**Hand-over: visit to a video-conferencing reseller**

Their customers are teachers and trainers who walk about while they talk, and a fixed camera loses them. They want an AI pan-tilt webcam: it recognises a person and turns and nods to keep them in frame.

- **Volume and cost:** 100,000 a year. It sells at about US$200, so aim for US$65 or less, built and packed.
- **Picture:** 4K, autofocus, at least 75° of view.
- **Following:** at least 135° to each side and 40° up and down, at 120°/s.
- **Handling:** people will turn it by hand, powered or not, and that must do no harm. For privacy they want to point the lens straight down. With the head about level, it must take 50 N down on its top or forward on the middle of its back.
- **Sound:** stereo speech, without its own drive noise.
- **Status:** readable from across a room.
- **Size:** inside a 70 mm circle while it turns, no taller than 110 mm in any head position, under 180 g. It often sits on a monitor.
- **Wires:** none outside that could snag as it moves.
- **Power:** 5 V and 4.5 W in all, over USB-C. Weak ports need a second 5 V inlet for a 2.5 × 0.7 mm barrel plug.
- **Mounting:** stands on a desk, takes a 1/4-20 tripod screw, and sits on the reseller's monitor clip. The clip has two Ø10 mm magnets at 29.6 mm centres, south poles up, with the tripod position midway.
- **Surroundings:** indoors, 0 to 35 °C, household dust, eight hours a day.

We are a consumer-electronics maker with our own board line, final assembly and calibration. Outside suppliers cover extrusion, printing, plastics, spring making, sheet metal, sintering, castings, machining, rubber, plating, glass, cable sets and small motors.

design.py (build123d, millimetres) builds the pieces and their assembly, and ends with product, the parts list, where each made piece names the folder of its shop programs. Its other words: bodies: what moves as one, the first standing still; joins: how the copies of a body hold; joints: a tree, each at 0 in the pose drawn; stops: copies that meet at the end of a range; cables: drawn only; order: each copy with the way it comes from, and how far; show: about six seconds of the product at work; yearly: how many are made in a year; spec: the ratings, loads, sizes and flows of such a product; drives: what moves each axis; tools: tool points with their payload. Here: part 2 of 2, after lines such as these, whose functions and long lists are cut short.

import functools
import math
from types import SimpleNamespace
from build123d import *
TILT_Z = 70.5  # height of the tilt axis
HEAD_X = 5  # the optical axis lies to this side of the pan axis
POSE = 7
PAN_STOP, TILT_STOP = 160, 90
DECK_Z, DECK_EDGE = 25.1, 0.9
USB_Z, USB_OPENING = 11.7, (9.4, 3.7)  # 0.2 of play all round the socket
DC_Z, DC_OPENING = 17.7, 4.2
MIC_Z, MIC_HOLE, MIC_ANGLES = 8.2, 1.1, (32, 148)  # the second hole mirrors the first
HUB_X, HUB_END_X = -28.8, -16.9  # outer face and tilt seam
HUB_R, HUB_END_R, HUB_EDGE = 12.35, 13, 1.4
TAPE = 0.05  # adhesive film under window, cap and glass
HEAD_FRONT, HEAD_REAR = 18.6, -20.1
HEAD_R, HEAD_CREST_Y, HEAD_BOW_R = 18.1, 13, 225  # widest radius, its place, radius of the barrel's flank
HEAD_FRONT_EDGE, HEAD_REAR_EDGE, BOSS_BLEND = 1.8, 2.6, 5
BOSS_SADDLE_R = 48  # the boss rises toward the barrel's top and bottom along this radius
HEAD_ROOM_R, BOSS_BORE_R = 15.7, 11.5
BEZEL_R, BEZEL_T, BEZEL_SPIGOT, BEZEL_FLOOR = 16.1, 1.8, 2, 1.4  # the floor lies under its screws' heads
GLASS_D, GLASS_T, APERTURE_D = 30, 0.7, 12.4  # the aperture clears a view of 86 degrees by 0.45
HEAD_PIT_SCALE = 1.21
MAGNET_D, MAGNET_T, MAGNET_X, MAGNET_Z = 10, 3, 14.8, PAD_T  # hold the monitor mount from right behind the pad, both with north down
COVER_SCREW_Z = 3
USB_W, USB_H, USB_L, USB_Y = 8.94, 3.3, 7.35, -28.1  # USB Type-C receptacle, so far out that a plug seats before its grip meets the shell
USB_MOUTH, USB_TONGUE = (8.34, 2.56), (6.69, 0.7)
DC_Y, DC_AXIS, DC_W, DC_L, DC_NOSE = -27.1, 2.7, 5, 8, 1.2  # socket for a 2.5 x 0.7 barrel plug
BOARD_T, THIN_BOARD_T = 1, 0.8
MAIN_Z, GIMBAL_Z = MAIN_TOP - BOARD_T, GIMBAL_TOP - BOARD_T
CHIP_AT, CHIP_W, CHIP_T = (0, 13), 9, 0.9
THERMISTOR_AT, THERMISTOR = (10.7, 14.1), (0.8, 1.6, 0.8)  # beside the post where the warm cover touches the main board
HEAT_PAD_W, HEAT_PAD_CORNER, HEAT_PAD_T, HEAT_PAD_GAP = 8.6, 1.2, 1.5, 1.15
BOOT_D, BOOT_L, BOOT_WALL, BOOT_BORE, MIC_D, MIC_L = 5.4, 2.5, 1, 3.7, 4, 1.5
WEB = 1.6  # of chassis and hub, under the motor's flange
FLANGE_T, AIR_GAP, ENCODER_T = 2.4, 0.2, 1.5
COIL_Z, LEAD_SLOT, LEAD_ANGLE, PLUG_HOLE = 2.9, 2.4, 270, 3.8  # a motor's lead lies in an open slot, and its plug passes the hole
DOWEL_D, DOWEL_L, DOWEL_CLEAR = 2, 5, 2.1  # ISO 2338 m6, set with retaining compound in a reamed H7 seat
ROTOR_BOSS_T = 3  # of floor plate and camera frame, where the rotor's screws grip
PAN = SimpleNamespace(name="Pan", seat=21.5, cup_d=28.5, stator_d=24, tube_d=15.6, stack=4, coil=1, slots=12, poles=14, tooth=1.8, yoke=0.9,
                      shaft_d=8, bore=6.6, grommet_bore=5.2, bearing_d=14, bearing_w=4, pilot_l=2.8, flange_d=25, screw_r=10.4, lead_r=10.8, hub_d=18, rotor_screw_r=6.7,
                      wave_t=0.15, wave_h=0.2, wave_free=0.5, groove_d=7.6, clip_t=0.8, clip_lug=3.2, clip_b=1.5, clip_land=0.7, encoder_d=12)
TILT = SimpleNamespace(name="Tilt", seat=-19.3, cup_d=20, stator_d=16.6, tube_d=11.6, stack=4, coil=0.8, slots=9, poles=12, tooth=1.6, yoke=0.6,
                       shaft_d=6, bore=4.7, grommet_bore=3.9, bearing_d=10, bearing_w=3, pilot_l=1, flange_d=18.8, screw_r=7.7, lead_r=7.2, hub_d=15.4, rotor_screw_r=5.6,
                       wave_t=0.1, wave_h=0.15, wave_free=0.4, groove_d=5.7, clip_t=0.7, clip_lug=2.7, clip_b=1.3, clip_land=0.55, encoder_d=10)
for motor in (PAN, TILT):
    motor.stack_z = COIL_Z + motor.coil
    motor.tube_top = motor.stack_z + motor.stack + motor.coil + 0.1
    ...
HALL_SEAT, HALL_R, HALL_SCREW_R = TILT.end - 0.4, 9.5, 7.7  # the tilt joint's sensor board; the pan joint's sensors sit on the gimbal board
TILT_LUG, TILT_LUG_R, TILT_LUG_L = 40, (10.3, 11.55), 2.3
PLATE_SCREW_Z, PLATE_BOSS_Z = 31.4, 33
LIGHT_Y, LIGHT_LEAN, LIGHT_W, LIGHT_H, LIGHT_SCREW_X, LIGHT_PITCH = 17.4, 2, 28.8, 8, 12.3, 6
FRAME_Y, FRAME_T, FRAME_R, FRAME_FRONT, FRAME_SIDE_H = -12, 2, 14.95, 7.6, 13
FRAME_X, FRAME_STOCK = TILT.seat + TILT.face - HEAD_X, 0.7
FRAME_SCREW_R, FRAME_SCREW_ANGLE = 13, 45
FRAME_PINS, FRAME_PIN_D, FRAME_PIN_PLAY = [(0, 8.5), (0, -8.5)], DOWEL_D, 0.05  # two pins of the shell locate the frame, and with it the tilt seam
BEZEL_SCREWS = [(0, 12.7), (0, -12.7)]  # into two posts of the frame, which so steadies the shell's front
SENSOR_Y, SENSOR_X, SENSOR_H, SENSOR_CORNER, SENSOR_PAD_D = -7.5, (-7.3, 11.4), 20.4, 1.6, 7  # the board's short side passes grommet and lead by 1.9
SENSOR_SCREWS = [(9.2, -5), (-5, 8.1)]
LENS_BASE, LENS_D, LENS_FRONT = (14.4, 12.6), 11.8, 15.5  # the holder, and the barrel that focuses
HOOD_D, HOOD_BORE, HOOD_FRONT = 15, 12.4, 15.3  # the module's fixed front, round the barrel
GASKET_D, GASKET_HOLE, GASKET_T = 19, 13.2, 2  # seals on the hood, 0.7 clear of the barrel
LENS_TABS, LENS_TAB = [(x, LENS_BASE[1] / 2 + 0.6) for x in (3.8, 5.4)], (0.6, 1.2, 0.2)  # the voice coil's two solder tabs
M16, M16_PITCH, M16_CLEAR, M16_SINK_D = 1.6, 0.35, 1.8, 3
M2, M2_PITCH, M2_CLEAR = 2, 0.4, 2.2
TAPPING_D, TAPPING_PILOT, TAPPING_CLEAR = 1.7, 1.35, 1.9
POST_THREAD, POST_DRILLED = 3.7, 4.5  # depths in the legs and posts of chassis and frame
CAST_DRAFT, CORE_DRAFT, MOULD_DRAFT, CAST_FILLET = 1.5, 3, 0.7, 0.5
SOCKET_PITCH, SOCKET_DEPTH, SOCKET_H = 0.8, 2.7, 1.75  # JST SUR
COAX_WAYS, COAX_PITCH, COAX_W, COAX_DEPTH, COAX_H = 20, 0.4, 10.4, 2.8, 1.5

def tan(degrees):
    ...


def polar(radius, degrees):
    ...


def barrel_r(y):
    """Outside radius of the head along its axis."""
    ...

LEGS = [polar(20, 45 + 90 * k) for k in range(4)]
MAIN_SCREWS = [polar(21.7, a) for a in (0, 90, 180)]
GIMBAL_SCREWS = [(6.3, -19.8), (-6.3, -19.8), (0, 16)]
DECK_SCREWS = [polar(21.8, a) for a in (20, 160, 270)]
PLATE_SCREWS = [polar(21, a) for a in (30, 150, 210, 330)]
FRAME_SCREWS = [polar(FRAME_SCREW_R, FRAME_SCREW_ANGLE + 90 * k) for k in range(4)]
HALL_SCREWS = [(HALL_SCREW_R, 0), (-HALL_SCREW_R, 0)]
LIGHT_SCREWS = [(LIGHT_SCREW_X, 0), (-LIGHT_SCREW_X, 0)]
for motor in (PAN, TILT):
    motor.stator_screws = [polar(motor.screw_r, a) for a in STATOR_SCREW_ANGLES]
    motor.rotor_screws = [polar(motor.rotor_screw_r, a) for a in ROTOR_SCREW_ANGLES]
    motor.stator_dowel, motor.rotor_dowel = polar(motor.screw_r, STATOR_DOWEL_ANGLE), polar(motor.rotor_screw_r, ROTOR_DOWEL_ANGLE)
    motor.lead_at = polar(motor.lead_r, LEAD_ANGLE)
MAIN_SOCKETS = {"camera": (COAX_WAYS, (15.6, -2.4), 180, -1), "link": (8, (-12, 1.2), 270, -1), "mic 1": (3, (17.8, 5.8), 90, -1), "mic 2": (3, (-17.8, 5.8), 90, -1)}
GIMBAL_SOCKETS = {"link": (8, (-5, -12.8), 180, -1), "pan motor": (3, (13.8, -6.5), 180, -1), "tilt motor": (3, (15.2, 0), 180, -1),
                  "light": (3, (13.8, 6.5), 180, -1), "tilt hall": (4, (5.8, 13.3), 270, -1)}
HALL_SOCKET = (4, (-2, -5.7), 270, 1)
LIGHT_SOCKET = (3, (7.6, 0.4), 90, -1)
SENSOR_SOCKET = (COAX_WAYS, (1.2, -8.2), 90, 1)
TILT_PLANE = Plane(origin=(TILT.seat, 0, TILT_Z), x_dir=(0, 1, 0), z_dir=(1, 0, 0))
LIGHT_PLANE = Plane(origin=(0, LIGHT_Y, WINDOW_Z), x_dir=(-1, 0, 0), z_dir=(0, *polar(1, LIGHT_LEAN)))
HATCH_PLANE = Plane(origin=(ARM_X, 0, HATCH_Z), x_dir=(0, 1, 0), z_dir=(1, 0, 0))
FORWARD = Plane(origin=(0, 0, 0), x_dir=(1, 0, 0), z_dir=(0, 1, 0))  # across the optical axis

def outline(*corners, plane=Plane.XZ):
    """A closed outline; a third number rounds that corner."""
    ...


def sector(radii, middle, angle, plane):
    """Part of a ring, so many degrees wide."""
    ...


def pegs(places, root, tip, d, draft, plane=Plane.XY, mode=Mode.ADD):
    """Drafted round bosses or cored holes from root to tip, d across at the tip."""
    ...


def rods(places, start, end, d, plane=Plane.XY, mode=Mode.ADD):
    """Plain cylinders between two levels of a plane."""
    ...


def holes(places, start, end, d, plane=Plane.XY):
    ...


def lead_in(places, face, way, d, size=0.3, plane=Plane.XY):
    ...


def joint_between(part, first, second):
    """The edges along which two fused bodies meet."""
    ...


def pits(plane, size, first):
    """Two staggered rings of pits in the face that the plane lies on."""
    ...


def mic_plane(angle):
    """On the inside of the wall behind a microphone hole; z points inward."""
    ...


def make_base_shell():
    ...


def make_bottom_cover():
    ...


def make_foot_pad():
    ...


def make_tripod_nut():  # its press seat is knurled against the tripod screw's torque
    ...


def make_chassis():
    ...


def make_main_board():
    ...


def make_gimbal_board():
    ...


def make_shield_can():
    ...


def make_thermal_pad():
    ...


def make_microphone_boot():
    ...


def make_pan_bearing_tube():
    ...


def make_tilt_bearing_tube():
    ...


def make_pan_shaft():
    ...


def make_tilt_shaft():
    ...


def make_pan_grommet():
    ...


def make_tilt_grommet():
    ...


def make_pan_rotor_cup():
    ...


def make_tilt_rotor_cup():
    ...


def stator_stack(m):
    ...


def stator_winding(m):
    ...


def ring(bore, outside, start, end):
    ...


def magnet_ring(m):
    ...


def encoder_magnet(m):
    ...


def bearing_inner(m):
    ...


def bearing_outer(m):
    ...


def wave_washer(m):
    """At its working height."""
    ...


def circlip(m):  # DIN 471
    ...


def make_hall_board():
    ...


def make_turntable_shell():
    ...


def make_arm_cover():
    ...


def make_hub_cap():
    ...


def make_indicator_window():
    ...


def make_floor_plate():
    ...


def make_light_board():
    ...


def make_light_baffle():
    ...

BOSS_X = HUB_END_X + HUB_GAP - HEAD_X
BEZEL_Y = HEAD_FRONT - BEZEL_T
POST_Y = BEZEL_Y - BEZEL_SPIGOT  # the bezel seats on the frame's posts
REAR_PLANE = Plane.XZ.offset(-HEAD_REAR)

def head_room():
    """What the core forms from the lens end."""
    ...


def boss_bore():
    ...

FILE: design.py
@functools.cache
def plain_head_shell():
    overrun = 6
    with BuildPart() as barrel:  # drawn long, so that the boss's blend can run out
        ends = HEAD_FRONT + overrun, HEAD_REAR - overrun
        with BuildSketch():
            with BuildLine():
                Polyline((barrel_r(ends[0]), ends[0]), (0, ends[0]), (0, ends[1]), (barrel_r(ends[1]), ends[1]))
                ThreePointArc(*[(barrel_r(y), y) for y in (ends[1], 0, ends[0])])
            make_face()
        revolve(axis=Axis.Y)
    with BuildPart() as boss:
        for along in range(-4, 17, 4):
            r = HUB_END_R - 0.05 + along * tan(1)
            with BuildSketch(Plane.YZ.offset(BOSS_X + along)):
                Ellipse(r, r + 0.05 + along**2 / (2 * BOSS_SADDLE_R))
        loft()
    with BuildPart() as fittings:  # four bosses, joined to the wall, carry the frame, and two pins locate it
        with BuildSketch(FORWARD.offset(FRAME_Y)):
            with PolarLocations(FRAME_SCREW_R + 2, len(FRAME_SCREWS), FRAME_SCREW_ANGLE):
                SlotCenterToCenter(4, 3.6)
        extrude(amount=HEAD_REAR - FRAME_Y, taper=-MOULD_DRAFT)
        pin, tip = FRAME_PIN_D - FRAME_PIN_PLAY, FRAME_Y + FRAME_T - 0.5
        pegs(FRAME_PINS, HEAD_REAR, FRAME_Y - 0.3, pin + 0.4, MOULD_DRAFT, FORWARD)
        with BuildSketch(FORWARD.offset(FRAME_Y - 0.8)):  # a rib braces each pin along the tilt axis
            with Locations(*FRAME_PINS):
                SlotCenterToCenter(6, 0.8)
        extrude(amount=HEAD_REAR - FRAME_Y + 0.8, taper=-MOULD_DRAFT)
        rods(FRAME_PINS, FRAME_Y - 0.3, tip, pin, FORWARD)
        pegs(FRAME_PINS, tip, tip + 0.4, pin - 0.8 * tan(30), 30, FORWARD)
    with BuildPart() as room:
        add(head_room())
        add(fittings.part, mode=Mode.SUBTRACT)
    with BuildPart() as shell:
        add(barrel.part)
        add(boss.part)
        fillet(joint_between(shell.part, barrel.part, boss.part), BOSS_BLEND)
        with Locations((BOSS_X, HEAD_REAR, 0)):
            Box(4 * HEAD_R, HEAD_FRONT - HEAD_REAR, 4 * HEAD_R, align=(Align.MIN, Align.MIN, Align.CENTER), mode=Mode.INTERSECT)
        fillet(shell.faces().filter_by(Plane.XZ).sort_by(Axis.Y)[-1].edges(), HEAD_FRONT_EDGE)
        fillet(shell.faces().filter_by(Plane.XZ).sort_by(Axis.Y)[0].edges(), HEAD_REAR_EDGE)
        add(boss_bore(), mode=Mode.SUBTRACT)
        lug = sector((TILT_LUG_R[0] - 0.05, TILT_LUG_R[1] + 0.4), 180, TILT_LUG, Plane.YZ.offset(BOSS_X))  # the tilt stop
        extrude(lug, -BOSS_X - HEAD_ROOM_R / 2, dir=(1, 0, 0), taper=-MOULD_DRAFT)
        extrude(sector(TILT_LUG_R, 180, TILT_LUG, Plane.YZ.offset(BOSS_X)), TILT_LUG_L, dir=(-1, 0, 0))
        add(room.part, mode=Mode.SUBTRACT)
        pegs(FRAME_SCREWS, FRAME_Y, FRAME_Y - 6, TAPPING_PILOT - 0.05, 0.5, FORWARD, Mode.SUBTRACT)
    return shell.part


def make_head_shell():
    with BuildPart() as shell:
        add(plain_head_shell())
        pits(REAR_PLANE, HEAD_PIT_SCALE, 7)
    return shell.part


@functools.cache
def frame_casting():
    face = FRAME_Y + FRAME_T
    with BuildPart() as frame:
        with BuildSketch(FORWARD.offset(FRAME_Y)):
            Circle(FRAME_R)
            split(bisect_by=Plane.YZ.offset(FRAME_X - FRAME_STOCK))
        extrude(amount=FRAME_T, taper=CAST_DRAFT)
        with BuildSketch(FORWARD.offset(face)):  # the side plate for the tilt rotor
            with Locations((FRAME_X + ROTOR_BOSS_T + 0.17, 0)):
                Rectangle(ROTOR_BOSS_T + FRAME_STOCK + 0.05, FRAME_SIDE_H, align=(Align.MAX, Align.CENTER))
            Circle(FRAME_R - 0.12, mode=Mode.INTERSECT)
        extrude(amount=FRAME_FRONT - face, taper=1)
        pegs(BEZEL_SCREWS, face, POST_Y, 3.4, 1, FORWARD)
        pegs(SENSOR_SCREWS, face, SENSOR_Y, 3.6, CORE_DRAFT, FORWARD)
        pegs([(0, 0)], face, SENSOR_Y, SENSOR_PAD_D, CORE_DRAFT, FORWARD)  # draws the heat from behind the image sensor
        roots = frame.edges().filter_by(GeomType.CIRCLE).filter_by_position(Axis.Y, face - 0.01, face + 0.01)
        fillet([e for e in roots if e.is_closed and e.arc_center.sub(Vector(0, face, 0)).length + e.radius < FRAME_R - 2 * CAST_FILLET], CAST_FILLET)
    return frame.part


def make_camera_frame():
    with BuildPart() as frame:
        add(frame_casting())
        split(bisect_by=Plane.YZ.offset(FRAME_X))
        inside = FRAME_X + ROTOR_BOSS_T + 0.3
        holes([(0, 0)], FRAME_X, inside, TILT.stub_d, Plane.YZ)
        lead_in([(0, 0)], FRAME_X, 1, TILT.stub_d, plane=Plane.YZ)
        holes(TILT.rotor_screws, FRAME_X, inside, M16, Plane.YZ)
        holes([TILT.rotor_dowel], FRAME_X, inside, DOWEL_D, Plane.YZ)
        holes(FRAME_SCREWS, FRAME_Y, FRAME_Y + FRAME_T, TAPPING_CLEAR, FORWARD)
        holes(FRAME_PINS, FRAME_Y, FRAME_Y + FRAME_T, FRAME_PIN_D, FORWARD)
        holes(SENSOR_SCREWS, FRAME_Y, SENSOR_Y, M16, FORWARD)
        holes(BEZEL_SCREWS, POST_Y, POST_Y - POST_THREAD, M16, FORWARD)
        holes(BEZEL_SCREWS, POST_Y, POST_Y - POST_DRILLED, M16 - M16_PITCH, FORWARD)
    return frame.part


def make_sensor_board():
    with BuildPart() as board:
        with BuildSketch():
            with Locations((sum(SENSOR_X) / 2, 0)):
                RectangleRounded(SENSOR_X[1] - SENSOR_X[0], SENSOR_H, SENSOR_CORNER)
        extrude(amount=THIN_BOARD_T)
        holes(SENSOR_SCREWS, 0, THIN_BOARD_T, M16_CLEAR)
    return board.part


def make_bezel():
    seat, r, spigot = BEZEL_T - GLASS_T - TAPE, APERTURE_D / 2, HEAD_ROOM_R - 0.1
    with BuildPart() as bezel:
        revolve(outline((r, 0), (spigot - 1.15, 0), (spigot - 1.1, -BEZEL_SPIGOT), (spigot - 0.1, -BEZEL_SPIGOT), (spigot, 0), (BEZEL_R, 0), (BEZEL_R - 0.03, BEZEL_T, 0.3),
                        (GLASS_D / 2 + 0.15, BEZEL_T), (GLASS_D / 2 + 0.1, seat), (r + 0.8, seat), (r, seat - 0.6)), Axis.Z)
        pegs(BEZEL_SCREWS, 0, -BEZEL_SPIGOT, 5.3, 1)
        pegs(BEZEL_SCREWS, seat, BEZEL_FLOOR - BEZEL_SPIGOT, 3.4, 1, mode=Mode.SUBTRACT)  # the screws lie under the glass
        holes(BEZEL_SCREWS, -BEZEL_SPIGOT, 0, M16_CLEAR)
    return bezel.part


def make_dust_gasket():
    return ring(GASKET_HOLE, GASKET_D, 0, GASKET_T)


# ---------------------------------------------------------------- bought parts
def disc(d, thickness, edge):
    with BuildPart() as body:
        rods([(0, 0)], 0, thickness, d)
        chamfer(body.edges().filter_by(GeomType.CIRCLE), edge)
    return body.part


def cross_recess(face, size, depth):
    with Locations((0, 0, face)):
        Box(size, size / 4, 2 * depth, mode=Mode.SUBTRACT)
        Box(size / 4, size, 2 * depth, mode=Mode.SUBTRACT)


def pan_screw(d, length, head_d, head_h, point):
    with BuildPart() as screw:
        revolve(outline((0, -length), (d / 2 - min(point, 0.4 * d), -length), (d / 2, point - length), (d / 2, 0), (head_d / 2, 0), (head_d / 2, head_h, 0.55 * head_h), (0, head_h)), Axis.Z)
        cross_recess(head_h, d, 0.55 * head_h)
    return screw.part


SUNK_L = 5


def make_countersunk_screw():  # ISO 7046 M1.6
    r, head = M16 / 2, M16_SINK_D / 2
    with BuildPart() as screw:
        revolve(outline((0, -SUNK_L), (r - 0.2, -SUNK_L), (r, 0.2 - SUNK_L), (r, r - head - 0.2), (head, -0.2), (head, 0), (0, 0)), Axis.Z)
        cross_recess(0, M16, 0.6)
    return screw.part


def make_usb_shell():
    with BuildPart() as shell:
        with BuildSketch(FORWARD):
            RectangleRounded(USB_W, USB_H, USB_H / 2 - 0.05)
            RectangleRounded(*USB_MOUTH, USB_MOUTH[1] / 2 - 0.05, mode=Mode.SUBTRACT)
        extrude(amount=USB_L)
    return shell.part


def make_usb_insert():
    with BuildPart() as insert:
        with BuildSketch(FORWARD.offset(USB_L)):
            RectangleRounded(*USB_MOUTH, USB_MOUTH[1] / 2 - 0.05)
        extrude(amount=6.2 - USB_L)
        with BuildSketch(FORWARD.offset(0.4)):
            Rectangle(*USB_TONGUE)
        extrude(amount=USB_L - 1)
        chamfer(insert.edges().group_by(Axis.Y)[0], 0.2)
    return insert.part


def make_dc_body():
    with BuildPart() as body:
        with Locations((0, DC_NOSE, -DC_AXIS)):
            Box(DC_W, DC_L - DC_NOSE, DC_AXIS + 2, align=(Align.CENTER, Align.MIN, Align.MIN))
        rods([(0, 0)], 0, DC_NOSE, DC_OPENING - 0.4, FORWARD)
        holes([(0, 0)], 0, DC_L - 1, 2.7, FORWARD)
    return body.part


def make_dc_pin():
    with BuildPart() as pin:
        rods([(0, 0)], 0.15, DC_L - 1, 0.7, FORWARD)
        fillet(pin.edges().sort_by(Axis.Y)[0], 0.25)
    return pin.part


def make_processor():
    with BuildPart() as chip:
        Box(CHIP_W, CHIP_W, CHIP_T, align=(Align.CENTER, Align.CENTER, Align.MIN))
    return chip.part


def make_thermistor():
    with BuildPart() as thermistor:
        Box(*THERMISTOR, align=(Align.CENTER, Align.CENTER, Align.MIN))
    return thermistor.part


def make_microphone():
    with BuildPart() as mic:
        add(disc(MIC_D, MIC_L, 0.15))
        holes([(0, 0)], 0, 0.2, 0.6)
    return mic.part


def socket(ways):
    """A board socket with its keyed plug in it; the lead leaves along +x."""
    coax = ways == COAX_WAYS
    depth, width, height = (COAX_DEPTH, COAX_W, COAX_H) if coax else (SOCKET_DEPTH, (ways - 1) * SOCKET_PITCH + 3, SOCKET_H)
    with BuildPart() as body:
        Box(depth, width, height, align=(Align.CENTER, Align.CENTER, Align.MIN))
        with Locations((depth / 2, 0, height / 2)):
            Box(0.8, width - 1.4, height - 0.5)
        with Locations((0, 0, height)):
            Box(depth / 2, 1, 0.4, mode=Mode.SUBTRACT)
    return body.part


def make_lens_module():
    base, holder, focus = SENSOR_Y + THIN_BOARD_T, 4, 12
    length, hood = LENS_FRONT - base, HOOD_FRONT - base
    with BuildPart() as lens:
        with BuildSketch():
            RectangleRounded(*LENS_BASE, 1.2)
        extrude(amount=holder)
        with BuildSketch(Plane.XY.offset(holder)):  # the voice coil's housing
            RectangleRounded(13, 13, 2.5)
        extrude(amount=focus - holder)
        rods([(0, 0)], focus, hood, HOOD_D)
        holes([(0, 0)], focus + 1, hood, HOOD_BORE)
        rods([(0, 0)], focus, length, LENS_D)  # the barrel runs 0.4 forward inside the hood
        with Locations(*LENS_TABS):
            Box(*LENS_TAB, align=(Align.CENTER, Align.CENTER, Align.MIN))
        Box(*(side - 1.8 for side in LENS_BASE), 2 * (holder - 1), mode=Mode.SUBTRACT)  # room for the image sensor
        pegs([(0, 0)], length, length - 1.2, 6, 60, mode=Mode.SUBTRACT)
        with Locations((0, 0, length - 7.6)):  # the front element
            Sphere(7, arc_size1=60, align=None)
    return lens.part


# ---------------------------------------------------------------- where things stand
FLIP = Rot(180, 0, 0)
PAN_AT, TILT_AT = Pos(0, 0, PAN.seat), TILT_PLANE.location
TILT_ROTOR_AT = TILT_AT * Rot(0, 0, POSE)
HEAD_AT = Location((HEAD_X, 0, TILT_Z), (POSE, 0, 0))
MAIN_AT, GIMBAL_AT, LIGHT_AT = Pos(0, 0, MAIN_Z), Pos(0, 0, GIMBAL_Z), LIGHT_PLANE.location
HALL_AT = TILT_AT * Pos(0, 0, HALL_SEAT) * Rot(0, 180, 0)
UNDER_MAIN = MAIN_AT * Pos(*CHIP_AT) * FLIP


def in_head(y):
    return HEAD_AT * FORWARD.offset(y).location


def at(frame, places, z, turn=Rot()):
    return [frame * Pos(*p, z) * turn for p in places]


def socket_at(board, thickness, spec):
    _, place, angle, side = spec
    return board * Pos(*place, thickness * (side > 0)) * Rot(0, 0, angle) * (Rot() if side > 0 else FLIP)


SOCKETS = {**{f"main {k}": (s[0], socket_at(MAIN_AT, BOARD_T, s)) for k, s in MAIN_SOCKETS.items()},
           **{f"gimbal {k}": (s[0], socket_at(GIMBAL_AT, BOARD_T, s)) for k, s in GIMBAL_SOCKETS.items()},
           **{k: (s[0], socket_at(board, THIN_BOARD_T, s)) for k, board, s in (("hall", HALL_AT, HALL_SOCKET), ("light", LIGHT_AT, LIGHT_SOCKET),
                                                                               ("sensor", in_head(SENSOR_Y), SENSOR_SOCKET))}}


def sockets(ways):
    body = socket(ways)
    return [place * body for n, place in SOCKETS.values() if n == ways]


if __name__ == "__main__":
    screw_4, cover_screw, sunk_screw = pan_screw(M16, 4, 3.2, 1.3, 0.2), pan_screw(M2, 10, 4, 1.6, 0.24), make_countersunk_screw()
    tapping_screw, hall_screw = (pan_screw(TAPPING_D, length, 3.2, 1.4, 1.36) for length in (6, 4))
    boot, microphone, magnet, dowel = make_microphone_boot(), make_microphone(), disc(MAGNET_D, MAGNET_T, 0.2), disc(DOWEL_D, DOWEL_L, 0.2)
    pan_grommet, tilt_grommet = make_pan_grommet(), make_tilt_grommet()
    pan_inner, pan_outer, tilt_inner, tilt_outer = bearing_inner(PAN), bearing_outer(PAN), bearing_inner(TILT), bearing_outer(TILT)
    squeeze = (HEAT_PAD_T - HEAT_PAD_GAP) / 2
    assembly = Compound(children=[
        Location() * make_base_shell(),  # Base shell-1
        Location() * make_bottom_cover(),  # Bottom cover-1
        Location() * make_foot_pad(),  # Foot pad-1
        Location() * make_tripod_nut(),  # Tripod nut-1
        *[Pos(x, 0, MAGNET_Z) * magnet for x in (MAGNET_X, -MAGNET_X)],  # Mount magnet
        Location() * make_chassis(),  # Chassis-1
        MAIN_AT * make_main_board(),  # Main board-1
        UNDER_MAIN * make_processor(),  # Processor-1
        MAIN_AT * Pos(*THERMISTOR_AT) * FLIP * make_thermistor(),  # Thermistor-1
        UNDER_MAIN * make_shield_can(),  # Shield can-1
        UNDER_MAIN * Pos(0, 0, CHIP_T - squeeze) * make_thermal_pad(),  # Thermal pad-1
        Pos(0, USB_Y, USB_Z) * make_usb_shell(),  # USB-C socket shell-1
        Pos(0, USB_Y, USB_Z) * make_usb_insert(),  # USB-C socket insert-1
        GIMBAL_AT * make_gimbal_board(),  # Gimbal board-1
        Pos(0, DC_Y, DC_Z) * make_dc_body(),  # DC jack body-1
        Pos(0, DC_Y, DC_Z) * make_dc_pin(),  # DC jack pin-1
        *[mic_plane(a).location * boot for a in MIC_ANGLES],  # Microphone boot
        *[mic_plane(a).offset(BOOT_WALL).location * microphone for a in MIC_ANGLES],  # Microphone
        PAN_AT * make_pan_bearing_tube(),  # Pan bearing tube-1
        PAN_AT * stator_stack(PAN),  # Pan stator-1
        PAN_AT * stator_winding(PAN),  # Pan winding-1
        PAN_AT * magnet_ring(PAN),  # Pan rotor magnet-1
        PAN_AT * make_pan_rotor_cup(),  # Pan rotor cup-1
        PAN_AT * make_pan_shaft(),  # Pan shaft-1
        *[place * pan_grommet for place in (PAN_AT * Pos(0, 0, PAN.face + ROTOR_BOSS_T), GIMBAL_AT * FLIP)],  # Pan grommet
        *[PAN_AT * Pos(0, 0, z) * pan_outer for z in PAN.bearings],  # Pan bearing outer ring
        *[PAN_AT * Pos(0, 0, z) * pan_inner for z in PAN.bearings],  # Pan bearing inner ring
        PAN_AT * Pos(0, 0, PAN.clip_z + PAN.clip_t) * wave_washer(PAN),  # Pan wave washer-1
        PAN_AT * Pos(0, 0, PAN.clip_z) * circlip(PAN),  # Pan circlip-1
        PAN_AT * encoder_magnet(PAN),  # Pan encoder magnet-1
        HALL_AT * make_hall_board(),  # Hall board-1
        Location() * make_floor_plate(),  # Floor plate-1
        Location() * make_turntable_shell(),  # Turntable shell-1
        Location() * make_indicator_window(),  # Indicator window-1
        LIGHT_AT * make_light_board(),  # Light board-1
        LIGHT_AT * Pos(0, 0, THIN_BOARD_T) * make_light_baffle(),  # Light baffle-1
        HATCH_PLANE.location * make_arm_cover(),  # Arm cover-1
        TILT_AT * Pos(0, 0, HUB_X - TILT.seat) * Rot(0, 180, 0) * make_hub_cap(),  # Hub cap-1
        TILT_AT * make_tilt_bearing_tube(),  # Tilt bearing tube-1
        TILT_AT * stator_stack(TILT),  # Tilt stator-1
        TILT_AT * stator_winding(TILT),  # Tilt winding-1
        TILT_ROTOR_AT * magnet_ring(TILT),  # Tilt rotor magnet-1
        TILT_ROTOR_AT * make_tilt_rotor_cup(),  # Tilt rotor cup-1
        TILT_ROTOR_AT * make_tilt_shaft(),  # Tilt shaft-1
        *[place * tilt_grommet for place in (TILT_ROTOR_AT * Pos(0, 0, TILT.face + ROTOR_BOSS_T), HALL_AT * Pos(0, 0, THIN_BOARD_T))],  # Tilt grommet
        *[TILT_AT * Pos(0, 0, z) * tilt_outer for z in TILT.bearings],  # Tilt bearing outer ring
        *[TILT_AT * Pos(0, 0, z) * tilt_inner for z in TILT.bearings],  # Tilt bearing inner ring
        TILT_AT * Pos(0, 0, TILT.clip_z + TILT.clip_t) * wave_washer(TILT),  # Tilt wave washer-1
        TILT_AT * Pos(0, 0, TILT.clip_z) * circlip(TILT),  # Tilt circlip-1
        TILT_AT * encoder_magnet(TILT),  # Tilt encoder magnet-1
        HEAD_AT * make_head_shell(),  # Head shell-1
        HEAD_AT * make_camera_frame(),  # Camera frame-1
        in_head(SENSOR_Y) * make_sensor_board(),  # Sensor board-1
        in_head(SENSOR_Y + THIN_BOARD_T) * make_lens_module(),  # Lens module-1
        in_head(BEZEL_Y - GASKET_T) * make_dust_gasket(),  # Dust gasket-1
        in_head(BEZEL_Y) * make_bezel(),  # Bezel-1
        in_head(HEAD_FRONT - GLASS_T) * disc(GLASS_D, GLASS_T, 0.1),  # Cover glass-1
        *sockets(3),  # Socket 3-way
        *sockets(4),  # Socket 4-way
        *sockets(8),  # Socket 8-way
        *sockets(COAX_WAYS),  # Camera socket
        *[p * cover_screw for p in at(Location(), LEGS, COVER_SCREW_Z, FLIP)],  # Cover screw
        *[p * sunk_screw for p in at(Location(), DECK_SCREWS, DECK_Z)],  # Countersunk screw
        *[p * sunk_screw for p in at(PAN_AT, PAN.rotor_screws, PAN.hub_z, FLIP)],  # Countersunk screw
        *[p * sunk_screw for p in at(TILT_ROTOR_AT, TILT.rotor_screws, TILT.hub_z, FLIP)],  # Countersunk screw
        *[p * screw_4 for p in at(PAN_AT, PAN.stator_screws, -WEB, FLIP)],  # Short screw
        *[p * screw_4 for p in at(GIMBAL_AT, GIMBAL_SCREWS, 0, FLIP)],  # Short screw
        *[p * screw_4 for p in at(MAIN_AT, MAIN_SCREWS, 0, FLIP)],  # Short screw
        *[p * screw_4 for p in at(TILT_AT, TILT.stator_screws, -WEB, FLIP)],  # Short screw
        *[p * screw_4 for p in at(LIGHT_AT, LIGHT_SCREWS, THIN_BOARD_T)],  # Short screw
        *[p * screw_4 for p in at(in_head(SENSOR_Y), SENSOR_SCREWS, THIN_BOARD_T)],  # Short screw
        *[p * screw_4 for p in at(in_head(POST_Y), BEZEL_SCREWS, BEZEL_FLOOR)],  # Short screw
        *[p * hall_screw for p in at(HALL_AT, HALL_SCREWS, THIN_BOARD_T)],  # Hall board screw
        *[p * tapping_screw for p in at(Location(), PLATE_SCREWS, PLATE_SCREW_Z, FLIP)],  # Tapping screw
        *[p * tapping_screw for p in at(in_head(FRAME_Y), FRAME_SCREWS, FRAME_T)],  # Tapping screw
        PAN_AT * Pos(*PAN.stator_dowel, FLANGE_T - DOWEL_L) * dowel,  # Dowel pin-1
        PAN_AT * Pos(*PAN.rotor_dowel, PAN.face + ROTOR_BOSS_T - DOWEL_L) * dowel,  # Dowel pin-2
        TILT_AT * Pos(*TILT.stator_dowel, FLANGE_T - DOWEL_L) * dowel,  # Dowel pin-3
        TILT_ROTOR_AT * Pos(*TILT.rotor_dowel, TILT.face + ROTOR_BOSS_T - DOWEL_L) * dowel,  # Dowel pin-4
    ])


# ---------------------------------------------------------------- the product
def copies(name, first, last=None):
    return [f"{name}-{k}" for k in range(first, (last or first) + 1)]


def plug(key):
    """The name of a socket's copy."""
    ways = SOCKETS[key][0]
    number = [k for k, s in SOCKETS.items() if s[0] == ways].index(key) + 1
    return f"Camera socket-{number}" if ways == COAX_WAYS else f"Socket {ways}-way-{number}"

def made(name, material, finish, **more):
    return {name: {"folder": name.lower().replace(" ", "_"), "material": material, "finish": finish, **more}}


def bought(name, what, material, finish, grams, **more):
    return {name: {"bought": what, "material": material, "finish": finish, "grams": grams, **more}}


def tapped(places, start, end, d=M16, pitch=M16_PITCH, plane=Plane.XY):
    return [{"male": False, "d": d, "pitch": pitch, "from": plane.from_local_coords((*p, start)), "to": plane.from_local_coords((*p, end))} for p in places]


def joint_pieces(m, watts, rating, preload, grams):
    n, d = m.name, m.shaft_d
    stack, copper, magnet, outer, inner, washer, clip, encoder = grams
    motor = f"frameless outer-rotor gimbal motor {m.stator_d:g} x {m.stack:g}, {m.slots} slots, {m.poles} poles, 40 ohm, 5 V {watts} W"
    ball_bearing = f"ball bearing MR{m.bearing_d}{d}ZZ, {d} x {m.bearing_d} x {m.bearing_w}, shielded, class P5, static rating {rating} N"
    return {
        **made(f"{n} bearing tube", "aluminium 6061-T6", "aluminium", threads=tapped(m.stator_screws, 0, FLANGE_T)),
        **made(f"{n} shaft", "stainless steel 420", "stainless steel"),
        **made(f"{n} grommet", "rubber EPDM", "black rubber"),
        **made(f"{n} rotor cup", "steel DC01", "black paint"),
        **bought(f"{n} stator", motor, "laminated silicon steel", "steel", stack),
        **bought(f"{n} winding", motor, "enamelled copper wire", "copper", copper),
        **bought(f"{n} rotor magnet", f"bonded NdFeB rotor magnet ring, {m.poles} poles, for a gimbal motor of {m.stator_d:g} mm", "neodymium magnet", "dark grey paint", magnet),
        **bought(f"{n} bearing outer ring", ball_bearing, "bearing steel", "bright steel", outer),
        **bought(f"{n} bearing inner ring", ball_bearing, "bearing steel", "bright steel", inner),
        **bought(f"{n} wave washer", f"wave spring washer {d + 0.1} x {d + 1.7} x {m.wave_t}, free height {m.wave_free}, {preload} N", "spring steel", "bright steel", washer, flexible=True),
        **bought(f"{n} circlip", f"shaft circlip DIN 471 {d} x {m.clip_t}, groove {m.groove_d} x {m.clip_t + 0.1:g}", "spring steel", "blackened spring steel", clip, flexible=True),
        **bought(f"{n} encoder magnet", f"ring magnet {m.encoder_d} x {m.groove_d} x {ENCODER_T}, magnetised across, neodymium", "neodymium magnet", "nickel", encoder),
    }


def stator_side(m):
    return [f"{m.name} {k}-1" for k in ("bearing tube", "stator", "winding")] + copies(f"{m.name} bearing outer ring", 1, 2)


def rotor_side(m):
    return [f"{m.name} {k}-1" for k in ("rotor magnet", "rotor cup", "shaft", "grommet", "wave washer", "circlip", "encoder magnet")] + copies(f"{m.name} bearing inner ring", 1, 2)


def joint_joins(m):
    n = m.name
    return [[f"{n} stator-1", f"{n} bearing tube-1", "glue"], [f"{n} rotor magnet-1", f"{n} rotor cup-1", "glue"], [f"{n} encoder magnet-1", f"{n} shaft-1", "glue"],
            [f"{n} rotor cup-1", f"{n} shaft-1", "glue"], *[[race, f"{n} bearing tube-1", "glue"] for race in copies(f"{n} bearing outer ring", 1, 2)]]


def put(what, way=None, travel=20):
    step = {"put": [what] if isinstance(what, str) else what}
    return {**step, "from": list(way), "travel": travel} if way else step


def group(name, *steps):
    return {"group": name, "steps": list(steps)}


def joint_groups(m, way, dowel):
    """The stator with its bearings, and the rotor, each built aside; way points from stator to rotor. Cup and shaft are bonded on a jig with a pin in their dowel holes."""
    n, back = m.name, [-v for v in way]
    return [group(f"{n} stator unit", put(f"{n} bearing tube-1"), put(dowel, back, 6), put([f"{n} bearing outer ring-1", f"{n} bearing inner ring-1"], back, 6),
                  put([f"{n} bearing outer ring-2", f"{n} bearing inner ring-2"], way, 6), put([f"{n} stator-1", f"{n} winding-1"], way, 10)),
            group(f"{n} rotor", put(f"{n} rotor cup-1"), put(f"{n} rotor magnet-1", back, 10), put(f"{n} shaft-1", back, 14))]


def motor_steps(m, way, screws):
    """Builds the whole motor onto its rotor's link, on the bench, where the shaft's end stands free."""
    n = m.name
    return [put(f"@{n} rotor", way, 18), put(screws, way, 24), put(f"@{n} stator unit", way, 20), *[put(f"{n} {k}-1", way, 8) for k in ("wave washer", "circlip", "encoder magnet")]]


def board_group(name, board, up, keys, *more):
    """A board with its sockets; up points to its top side."""
    return group(name, put(board), *[put(plug(k), SOCKETS[k][1].z_axis.direction, 5) for k in keys], *more)


def leaves(body, key):
    """Where a lead comes out of its plug, and which way."""
    ways, place = SOCKETS[key]
    depth, height = (COAX_DEPTH, COAX_H) if ways == COAX_WAYS else (SOCKET_DEPTH, SOCKET_H)
    return [body, (place * Pos(depth / 2 + 0.4, 0, height / 2)).position, place.x_axis.direction]


def enters(body, key):
    _, point, way = leaves(body, key)
    return [body, point, -way]


def cable(d, finish, *through):
    return {"d": d, "finish": finish, "through": list(through)}


def up_the_pan_shaft(key, x, y, heading, level):
    """A thin lead from its plug under the gimbal board to the top of the pan shaft. It leaves the lower grommet toward heading."""
    (u, v), low, out = polar(1, heading), GIMBAL_Z - 1.7, THIN_BEND + level
    return [leaves("base", key), ["base", (x + out * u, y + out * v, low), (-u, -v, 0)], ["base", (x + THIN_BEND * u, y + THIN_BEND * v, low), (-u, -v, 0)],
            ["base", (x, y, low + THIN_BEND), UP], ["base", (x, y, PAN.seat), UP], ["turntable", (x, y, ROOF_Z - THIN_BEND), UP]]


def up_the_arm(y):
    return [["turntable", (ELBOW_X, y, ELBOW_Z), OUT], ["turntable", (ELBOW_X - BEND, y, ELBOW_Z + BEND), UP]]


def on_head(point, way):
    return ["head", (HEAD_AT * Pos(*point)).position, Vector(way).rotate(Axis.X, POSE)]


BEND, THIN_BEND, BUNDLE_Y, ROOF_Z, ELBOW_X, ELBOW_Z = 4.8, 3, -1, 38.1, -19.5, 36.4  # the leads' bend radii and the camera lead's way
LEAD_3, LEAD_4, LEAD_8, COAX_D = 0.85, 0.95, 1.3, 1.5  # bundles of so many wires of 0.39, and of 20 micro-coaxial ones
CAMERA_PLUG_Z, LINK_X, LINK_Z = MAIN_Z - COAX_H / 2, MAIN_SOCKETS["link"][1][0], GIMBAL_Z - SOCKET_H / 2
UP, DOWN, OUT, IN = (0, 0, 1), (0, 0, -1), (-1, 0, 0), (1, 0, 0)
AHEAD, LIGHT_WAY = (0, *polar(1, POSE)), tuple(LIGHT_PLANE.z_dir)
SHELL, SATIN = "#343436 plastic", "#343436 paint"

product = {
    "name": "AI pan-tilt webcam",
    "yearly": 100000,
    "pieces": {
        **made("Base shell", "PC-ABS", SHELL),
        **made("Bottom cover", "aluminium A380", SATIN),
        **made("Foot pad", "silicone", "black rubber"),
        **made("Tripod nut", "brass C360", "brass"),
        **made("Chassis", "aluminium A380", "aluminium"),
        **made("Main board", "FR4", "green"),
        **made("Gimbal board", "FR4", "green"),
        **made("Hall board", "FR4", "green"),
        **made("Light board", "FR4", "green"),
        **made("Sensor board", "FR4", "green"),
        **made("Shield can", "nickel silver", "nickel"),
        **made("Thermal pad", "silicone", "light blue rubber"),  # ceramic-filled, 3 W/mK
        **made("Microphone boot", "rubber EPDM", "black rubber"),  # with an adhesive ring on its face
        **made("Floor plate", "aluminium A380", "black paint"),
        **made("Turntable shell", "PC", SHELL),  # with 20% glass fibre
        **made("Arm cover", "PC-ABS", SHELL),
        **made("Hub cap", "PC-ABS", SHELL),
        **made("Indicator window", "PC", "#404044 plastic"),  # smoked
        **made("Light baffle", "foam", "black foam"),
        **made("Head shell", "PC-ABS", SHELL),
        **made("Camera frame", "aluminium A380", "aluminium"),
        **made("Bezel", "PC", "#1c1c1e plastic"),
        **made("Dust gasket", "foam", "black foam"),
        **joint_pieces(PAN, 0.6, 386, 5, (4.5, 2.9, 2.7, 1.4, 0.5, 0.03, 0.15, 0.75)),
        **joint_pieces(TILT, 0.6, 218, 3, (2.1, 0.8, 1.1, 0.5, 0.2, 0.014, 0.08, 0.6)),
        "Mount magnet": {"bought": f"MAGNET {MAGNET_D}x{MAGNET_T}"},
        **bought("Processor", "video and neural processor with stacked memory, QFN-64 9 x 9, 1.5 W", "epoxy and silicon", "black plastic", 0.25),
        **bought("Thermistor", "NTC thermistor 1.6 x 0.8 x 0.8, 10 kohm, for boards", "ceramic", "black plastic", 0.005),
        **bought("USB-C socket shell", "USB Type-C receptacle GCT USB4105, 5 V 3 A", "stainless steel", "blackened steel", 0.45),
        **bought("USB-C socket insert", "USB Type-C receptacle GCT USB4105, 5 V 3 A", "LCP", "black plastic", 0.15),
        **bought("DC jack body", "DC barrel socket 2.5 x 0.7, for boards, 5 V 2 A", "LCP", "black plastic", 0.25),
        **bought("DC jack pin", "DC barrel socket 2.5 x 0.7, for boards, 5 V 2 A", "brass, nickel-plated", "nickel", 0.02),
        **bought("Microphone", "MEMS microphone 4 x 1.5 with dust mesh and lead, omnidirectional, 3.3 V", "nickel-plated brass", "nickel", 0.06),
        **bought("Lens module", "voice-coil autofocus lens module for a 1/2.8-inch sensor, 86 degrees", "glass and PC", "black plastic", 5.5),
        **bought("Cover glass", f"coated cover glass {GLASS_D} x {GLASS_T}", "glass", "clear", 1.24),  # printed black behind, except over the aperture
        **{k: v for ways in (3, 4, 8) for k, v in bought(f"Socket {ways}-way", f"JST SUR connector, {ways} ways, socket with keyed plug", "PA", "white plastic", 0.01 * ways + 0.02).items()},
        **bought("Camera socket", f"micro-coaxial connector, {COAX_WAYS} ways, socket with keyed plug", "LCP and phosphor bronze", "nickel", 0.12),
        # Every screw that goes into metal carries a locking patch
        "Cover screw": {"bought": "ISO7045 M2x10"},
        "Short screw": {"bought": "ISO7045 M1.6x4"},
        "Hall board screw": {"bought": "TAPPING 1.7x4"},
        "Tapping screw": {"bought": "TAPPING 1.7x6"},
        "Dowel pin": {"bought": f"ISO2338 {DOWEL_D}x{DOWEL_L}"},
        **bought("Countersunk screw", "countersunk screw ISO 7046 M1.6 x 5, cross recess", "steel", "blackened steel", 0.08,
                 threads=[{"male": True, "d": M16, "pitch": M16_PITCH, "from": [0, 0, -0.9], "to": [0, 0, -SUNK_L]}]),
    },
    "bodies": {
        "base": ["Base shell-1"],
        "turntable": [f"{k}-1" for k in ("Turntable shell", "Floor plate", "Indicator window", "Light board", "Light baffle", "Arm cover", "Hub cap")]
        + rotor_side(PAN) + stator_side(TILT) + ["Hall board-1", "Tilt grommet-2", plug("hall"), plug("light")] + copies("Dowel pin", 2, 3)
        + copies("Countersunk screw", 4, 6) + copies("Short screw", 10, 14) + copies("Hall board screw", 1, 2) + copies("Tapping screw", 1, 4),
        "head": [f"{k}-1" for k in ("Head shell", "Camera frame", "Sensor board", "Lens module", "Dust gasket", "Bezel", "Cover glass")]
        + rotor_side(TILT) + [plug("sensor"), "Dowel pin-4"] + copies("Countersunk screw", 7, 9) + copies("Short screw", 15, 18) + copies("Tapping screw", 5, 8),
    },
    # The lens module is bonded, and its two tabs are soldered as well
    "joins": [
        *joint_joins(PAN), *joint_joins(TILT), ["Pan grommet-1", "Floor plate-1", "glue"], ["Tilt grommet-1", "Camera frame-1", "glue"],
        ["Pan grommet-2", "Gimbal board-1", "glue"], ["Tilt grommet-2", "Hall board-1", "glue"],
        *[[f"Dowel pin-{k}", f"{seat}-1", "glue"] for k, seat in enumerate(("Pan bearing tube", "Floor plate", "Tilt bearing tube", "Camera frame"), 1)],
        ["Tripod nut-1", "Bottom cover-1", "press"], ["Foot pad-1", "Bottom cover-1", "glue"],
        *[[k, "Bottom cover-1", "glue"] for k in copies("Mount magnet", 1, 2)],
        *[[k, "Main board-1", "solder"] for k in ("Processor-1", "Thermistor-1", "Shield can-1", "USB-C socket shell-1", *[plug(f"main {k}") for k in MAIN_SOCKETS])],
        *[[k, "Gimbal board-1", "solder"] for k in ("DC jack body-1", *[plug(f"gimbal {k}") for k in GIMBAL_SOCKETS])],
        *[[plug(k), board, "solder"] for k, board in (("hall", "Hall board-1"), ("light", "Light board-1"), ("sensor", "Sensor board-1"))],
        *[[f"Microphone-{k}", f"Microphone boot-{k}", "press"] for k in (1, 2)], *[[k, "Base shell-1", "glue"] for k in copies("Microphone boot", 1, 2)],
        ["Indicator window-1", "Turntable shell-1", "glue"], ["Hub cap-1", "Turntable shell-1", "glue"], ["Arm cover-1", "Turntable shell-1", "snap"],
        ["Light baffle-1", "Light board-1", "glue"], ["Lens module-1", "Sensor board-1", "glue"],
        ["Cover glass-1", "Bezel-1", "glue"], ["Dust gasket-1", "Bezel-1", "glue"],
    ],
    # The controller drives pan through 150 and tilt through 45 degrees each way; a hand can turn both to their stops.
    "joints": [
        {"name": "pan", "type": "hinge", "on": "base", "moves": "turntable", "at": [0, 0, PAN.seat], "axis": [0, 0, 1], "range": [-PAN_STOP, PAN_STOP]},
        {"name": "tilt", "type": "hinge", "on": "turntable", "moves": "head", "at": [TILT.seat, 0, TILT_Z], "axis": [1, 0, 0], "range": [-TILT_STOP - POSE, TILT_STOP - POSE]},
    ],
    "stops": [*[{"joint": "pan", "at": way * PAN_STOP, "between": ["Floor plate-1", "Chassis-1"]} for way in (-1, 1)],
              *[{"joint": "tilt", "at": way * TILT_STOP - POSE, "between": ["Head shell-1", "Turntable shell-1"]} for way in (-1, 1)]],
    "drives": [{"joint": "pan", "by": ["Pan stator-1", "Pan rotor magnet-1"], "rated": 0.003, "peak": 0.0065, "speed": 120, "brake": False},
               {"joint": "tilt", "by": ["Tilt stator-1", "Tilt rotor magnet-1"], "rated": 0.0015, "peak": 0.003, "speed": 120, "brake": False}],
    "tools": [{"on": "Cover glass-1", "at": in_head(HEAD_FRONT).position, "payload_kg": 0}],
    # Supply: 5 V, 0.9 A from USB through a resettable fuse and a soft-start switch, or 5 V, 1.1 A from the DC jack through a resettable fuse and an over-voltage switch.
    # A Schottky diode in each feeds the one +5V rail, which the link lead shares. The processor senses VBUS, and lets go of the bus without it.
    # Main board: +3V3 (0.4 A) for flash, microphones and head (fused at 0.75 A), +1V8 (0.2 A) and +1V1 (0.9 A) for the processor, each from a step-down converter.
    # The thermistor goes to an analogue input of the processor, which slows down at the threshold.
    # Gimbal board: +3V3 (0.1 A) for the controller and the Hall sensors. Sensor board: +2V8, +1V8 and +1V2 from the camera lead's +3V3; its control bus runs at 1.8 V.
    # Pan motor, 0.13 A at stall: a driver of 1.3 A, pan motor lead. Pan angle: two opposed pairs of Hall sensors on the gimbal board, four analogue inputs.
    # Tilt motor, 0.13 A at stall: a driver of 1.3 A, tilt motor lead. Tilt angle: two analogue inputs, Hall lead. Lights: +5V (fused at 0.35 A) and one data line, light lead.
    # Image sensor, focus driver and inertial chip: camera lead. Microphones: a lead each to the processor's audio inputs.
    # There is no brake or stop button: pull-down resistors put both drivers to sleep whenever the watchdog resets the controller.
    # Every lead is bought finished and tested. The camera plug passes the grommets end-on with its bundle folded on it (3.9 across), the others head-on (4.2 at most, in pan only).
    # The camera lead is threaded first, plugged to the sensor board in front of the head, and drawn back through the tilt shaft as the board goes in.
    # In the base the tails hang out past the shell's rim; each board is slipped over them, screwed in, and then plugged from below.
    # The leads are taped down in the arm and beside both grommets, and twist between these.
    "cables": [
        cable(COAX_D, "black rubber", leaves("base", "main camera"), ["base", (9.7, -2.3, CAMERA_PLUG_Z - 0.1), OUT], ["base", (7.4, -2.1, CAMERA_PLUG_Z + 0.4), (-0.9, 0.1, 0.43)],
              ["base", (2.2, -1.3, 11.2), (-0.9, 0.1, 0.43)], ["base", (-0.5, BUNDLE_Y, 15.5), UP], ["base", (-0.5, BUNDLE_Y, PAN.seat), UP],
              ["turntable", (0.5, BUNDLE_Y, ROOF_Z - BEND), UP], ["turntable", (0.5 - BEND, BUNDLE_Y, ROOF_Z), OUT], *up_the_arm(BUNDLE_Y),
              ["turntable", (-25.2, -1.9, TILT_Z - 11), UP], ["turntable", (-26.5, -1.4, TILT_Z - 3.8), (0, 0.25, 0.97)], ["turntable", (BEND - 26.5, 0, TILT_Z + 1), IN],
              on_head((-12.8, 0, -0.9), IN), on_head((-8.2, 0, 3.7), UP), on_head((-3.6, 0, 8.3), IN),
              ["head", (SOCKETS["sensor"][1] * Pos(0, 0, COAX_H)).position, [-v for v in AHEAD]]),
        cable(LEAD_3, "red rubber", *up_the_pan_shaft("gimbal tilt motor", 0.4, 0.35, 0, 4), ["turntable", (0.4 - THIN_BEND, 0.35, ROOF_Z), OUT], *up_the_arm(0.35),
              ["turntable", (TILT.seat - 2.55, 0, TILT_Z - TILT.lead_r - 2.7), UP], ["turntable", (TILT.seat + 0.15, 0, TILT_Z - TILT.lead_r), IN],
              ["turntable", (TILT.seat + COIL_Z, 0, TILT_Z - TILT.lead_r), IN]),
        cable(LEAD_4, "blue rubber", *up_the_pan_shaft("gimbal tilt hall", -0.5, 1.2, 65, 0.6), ["turntable", (-0.5 - THIN_BEND, 1.4, ROOF_Z), OUT], *up_the_arm(1.5), enters("turntable", "hall")),
        cable(LEAD_3, "white rubber", *up_the_pan_shaft("gimbal light", 0.7, 1.3, 20, 1), ["turntable", (0.7, 1.3 + THIN_BEND, ROOF_Z), (0, 1, 0)],
              ["turntable", (-LIGHT_SOCKET[1][0], LIGHT_Y - 3.8, ROOF_Z - 0.5), (0, 1, 0)], enters("turntable", "light")),
        cable(LEAD_3, "red rubber", leaves("base", "gimbal pan motor"), ["base", (THIN_BEND, -PAN.lead_r, LINK_Z), OUT],
              ["base", (*PAN.lead_at, LINK_Z + THIN_BEND), UP], ["base", (*PAN.lead_at, PAN.seat + COIL_Z), UP]),
        cable(LEAD_8, "black rubber", leaves("base", "gimbal link"), ["base", (LINK_X, -7.9, LINK_Z - 0.9), (0, 0.9, -0.44)], enters("base", "main link")),
        *[cable(LEAD_3, "yellow rubber", leaves("base", f"main mic {k + 1}"), ["base", mic_plane(a).offset(BOOT_WALL + MIC_L).origin, -mic_plane(a).z_dir]) for k, a in enumerate(MIC_ANGLES)],
    ],
    "order": [
        *joint_groups(TILT, IN, "Dowel pin-3"), *joint_groups(PAN, UP, "Dowel pin-1"),
        board_group("camera", "Sensor board-1", AHEAD, ["sensor"], put("Lens module-1", AHEAD, 5)),
        group("front", put("Bezel-1"), put("Dust gasket-1", [-v for v in AHEAD], 6)),
        group("frame", put("Camera frame-1"), put("Dowel pin-4", OUT, 6), put("Tilt grommet-1", IN, 4)),
        group("head", put("Head shell-1"), put("@frame", AHEAD, 35), put(copies("Tapping screw", 5, 8), AHEAD, 40), *motor_steps(TILT, OUT, copies("Countersunk screw", 7, 9)),
              put("@camera", AHEAD, 30), put(copies("Short screw", 15, 16), AHEAD, 32), put("@front", AHEAD, 8), put(copies("Short screw", 17, 18), AHEAD, 8),
              put("Cover glass-1", AHEAD, 5)),
        board_group("tilt encoder", "Hall board-1", OUT, ["hall"], put("Tilt grommet-2", OUT, 4)),
        board_group("lights", "Light board-1", LIGHT_WAY, ["light"], put("Light baffle-1", LIGHT_WAY, 5)),
        group("floor", put("Floor plate-1"), put("Dowel pin-2", UP, 6), put("Pan grommet-1", UP, 4), put("@lights", LIGHT_WAY, 12), put(copies("Short screw", 13, 14), LIGHT_WAY, 12),
              *motor_steps(PAN, DOWN, copies("Countersunk screw", 4, 6))),
        group("gimbal", put("Turntable shell-1"), put("Indicator window-1", (0, 1, 0), 12), put("@head", IN, 12),
              put(copies("Short screw", 10, 12), OUT, 14), put("@tilt encoder", OUT, 10), put(copies("Hall board screw", 1, 2), OUT, 14), put("Hub cap-1", OUT, 6),
              put("Arm cover-1", IN, 10), put("@floor", DOWN, 15), put(copies("Tapping screw", 1, 4), DOWN, 22)),
        board_group("gimbal control", "Gimbal board-1", UP, [f"gimbal {k}" for k in GIMBAL_SOCKETS], put(["DC jack body-1", "DC jack pin-1"], UP, 6), put("Pan grommet-2", DOWN, 4)),
        board_group("main", "Main board-1", UP, [f"main {k}" for k in MAIN_SOCKETS], put(["USB-C socket shell-1", "USB-C socket insert-1"], UP, 6),
                    put("Processor-1", DOWN, 5), put("Thermistor-1", DOWN, 5), put("Shield can-1", DOWN, 6), put("Thermal pad-1", DOWN, 5)),
        *[group(f"ear {k + 1}", put(f"Microphone boot-{k + 1}"), put(f"Microphone-{k + 1}", mic_plane(a).z_dir, 4)) for k, a in enumerate(MIC_ANGLES)],
        group("bottom", put("Bottom cover-1"), put("Tripod nut-1", UP, 12), put(copies("Mount magnet", 1, 2), DOWN, 6)),
        put("Base shell-1"), put("Chassis-1", DOWN, 30), put(copies("Countersunk screw", 1, 3), UP, 15), put("@gimbal", UP, 20), put(copies("Short screw", 1, 3), DOWN, 20),
        {"put": ["@gimbal control"], "path": [[0, 0.9, 0], [0, 0, -18]]}, put(copies("Short screw", 4, 6), DOWN, 16),
        {"put": ["@main"], "path": [[0, 1.7, 0], [0, 0, -12]]}, put(copies("Short screw", 7, 9), DOWN, 12),
        put("@ear 1", DOWN, 8), put("@ear 2", DOWN, 8), put("@bottom", DOWN, 10), put(copies("Cover screw", 1, 4), DOWN, 15), put("Foot pad-1", DOWN, 5),
    ],
    "show": [{"light": True, "seconds": 0.3}, {"move": {"pan": 150, "tilt": 15}, "seconds": 1.3}, {"move": {"pan": 110, "tilt": 45 - POSE}, "seconds": 0.6},
             {"move": {"pan": -110, "tilt": -45 - POSE}, "seconds": 1.9}, {"move": {"pan": -150, "tilt": 0}, "seconds": 0.6},
             {"move": {"pan": 0, "tilt": -TILT_STOP - POSE}, "seconds": 1.3}, {"move": {"tilt": 0}, "seconds": 0.9}],
    "spec": {"size": [58, 58, 89.4], "grams": 147, "volts": 5, "watts": 4.5, "mates": [["Tripod nut-1", "1/4-20"]],
             "loads": [{"on": "Head shell-1", "newtons": 50, "way": DOWN, "at": (HEAD_AT * Pos(0, 0, barrel_r(0))).position},  # a hand on the head's top, and one on its back
                       {"on": "Head shell-1", "newtons": 50, "way": (0, 1, 0), "at": in_head(HEAD_REAR).position}]},
}
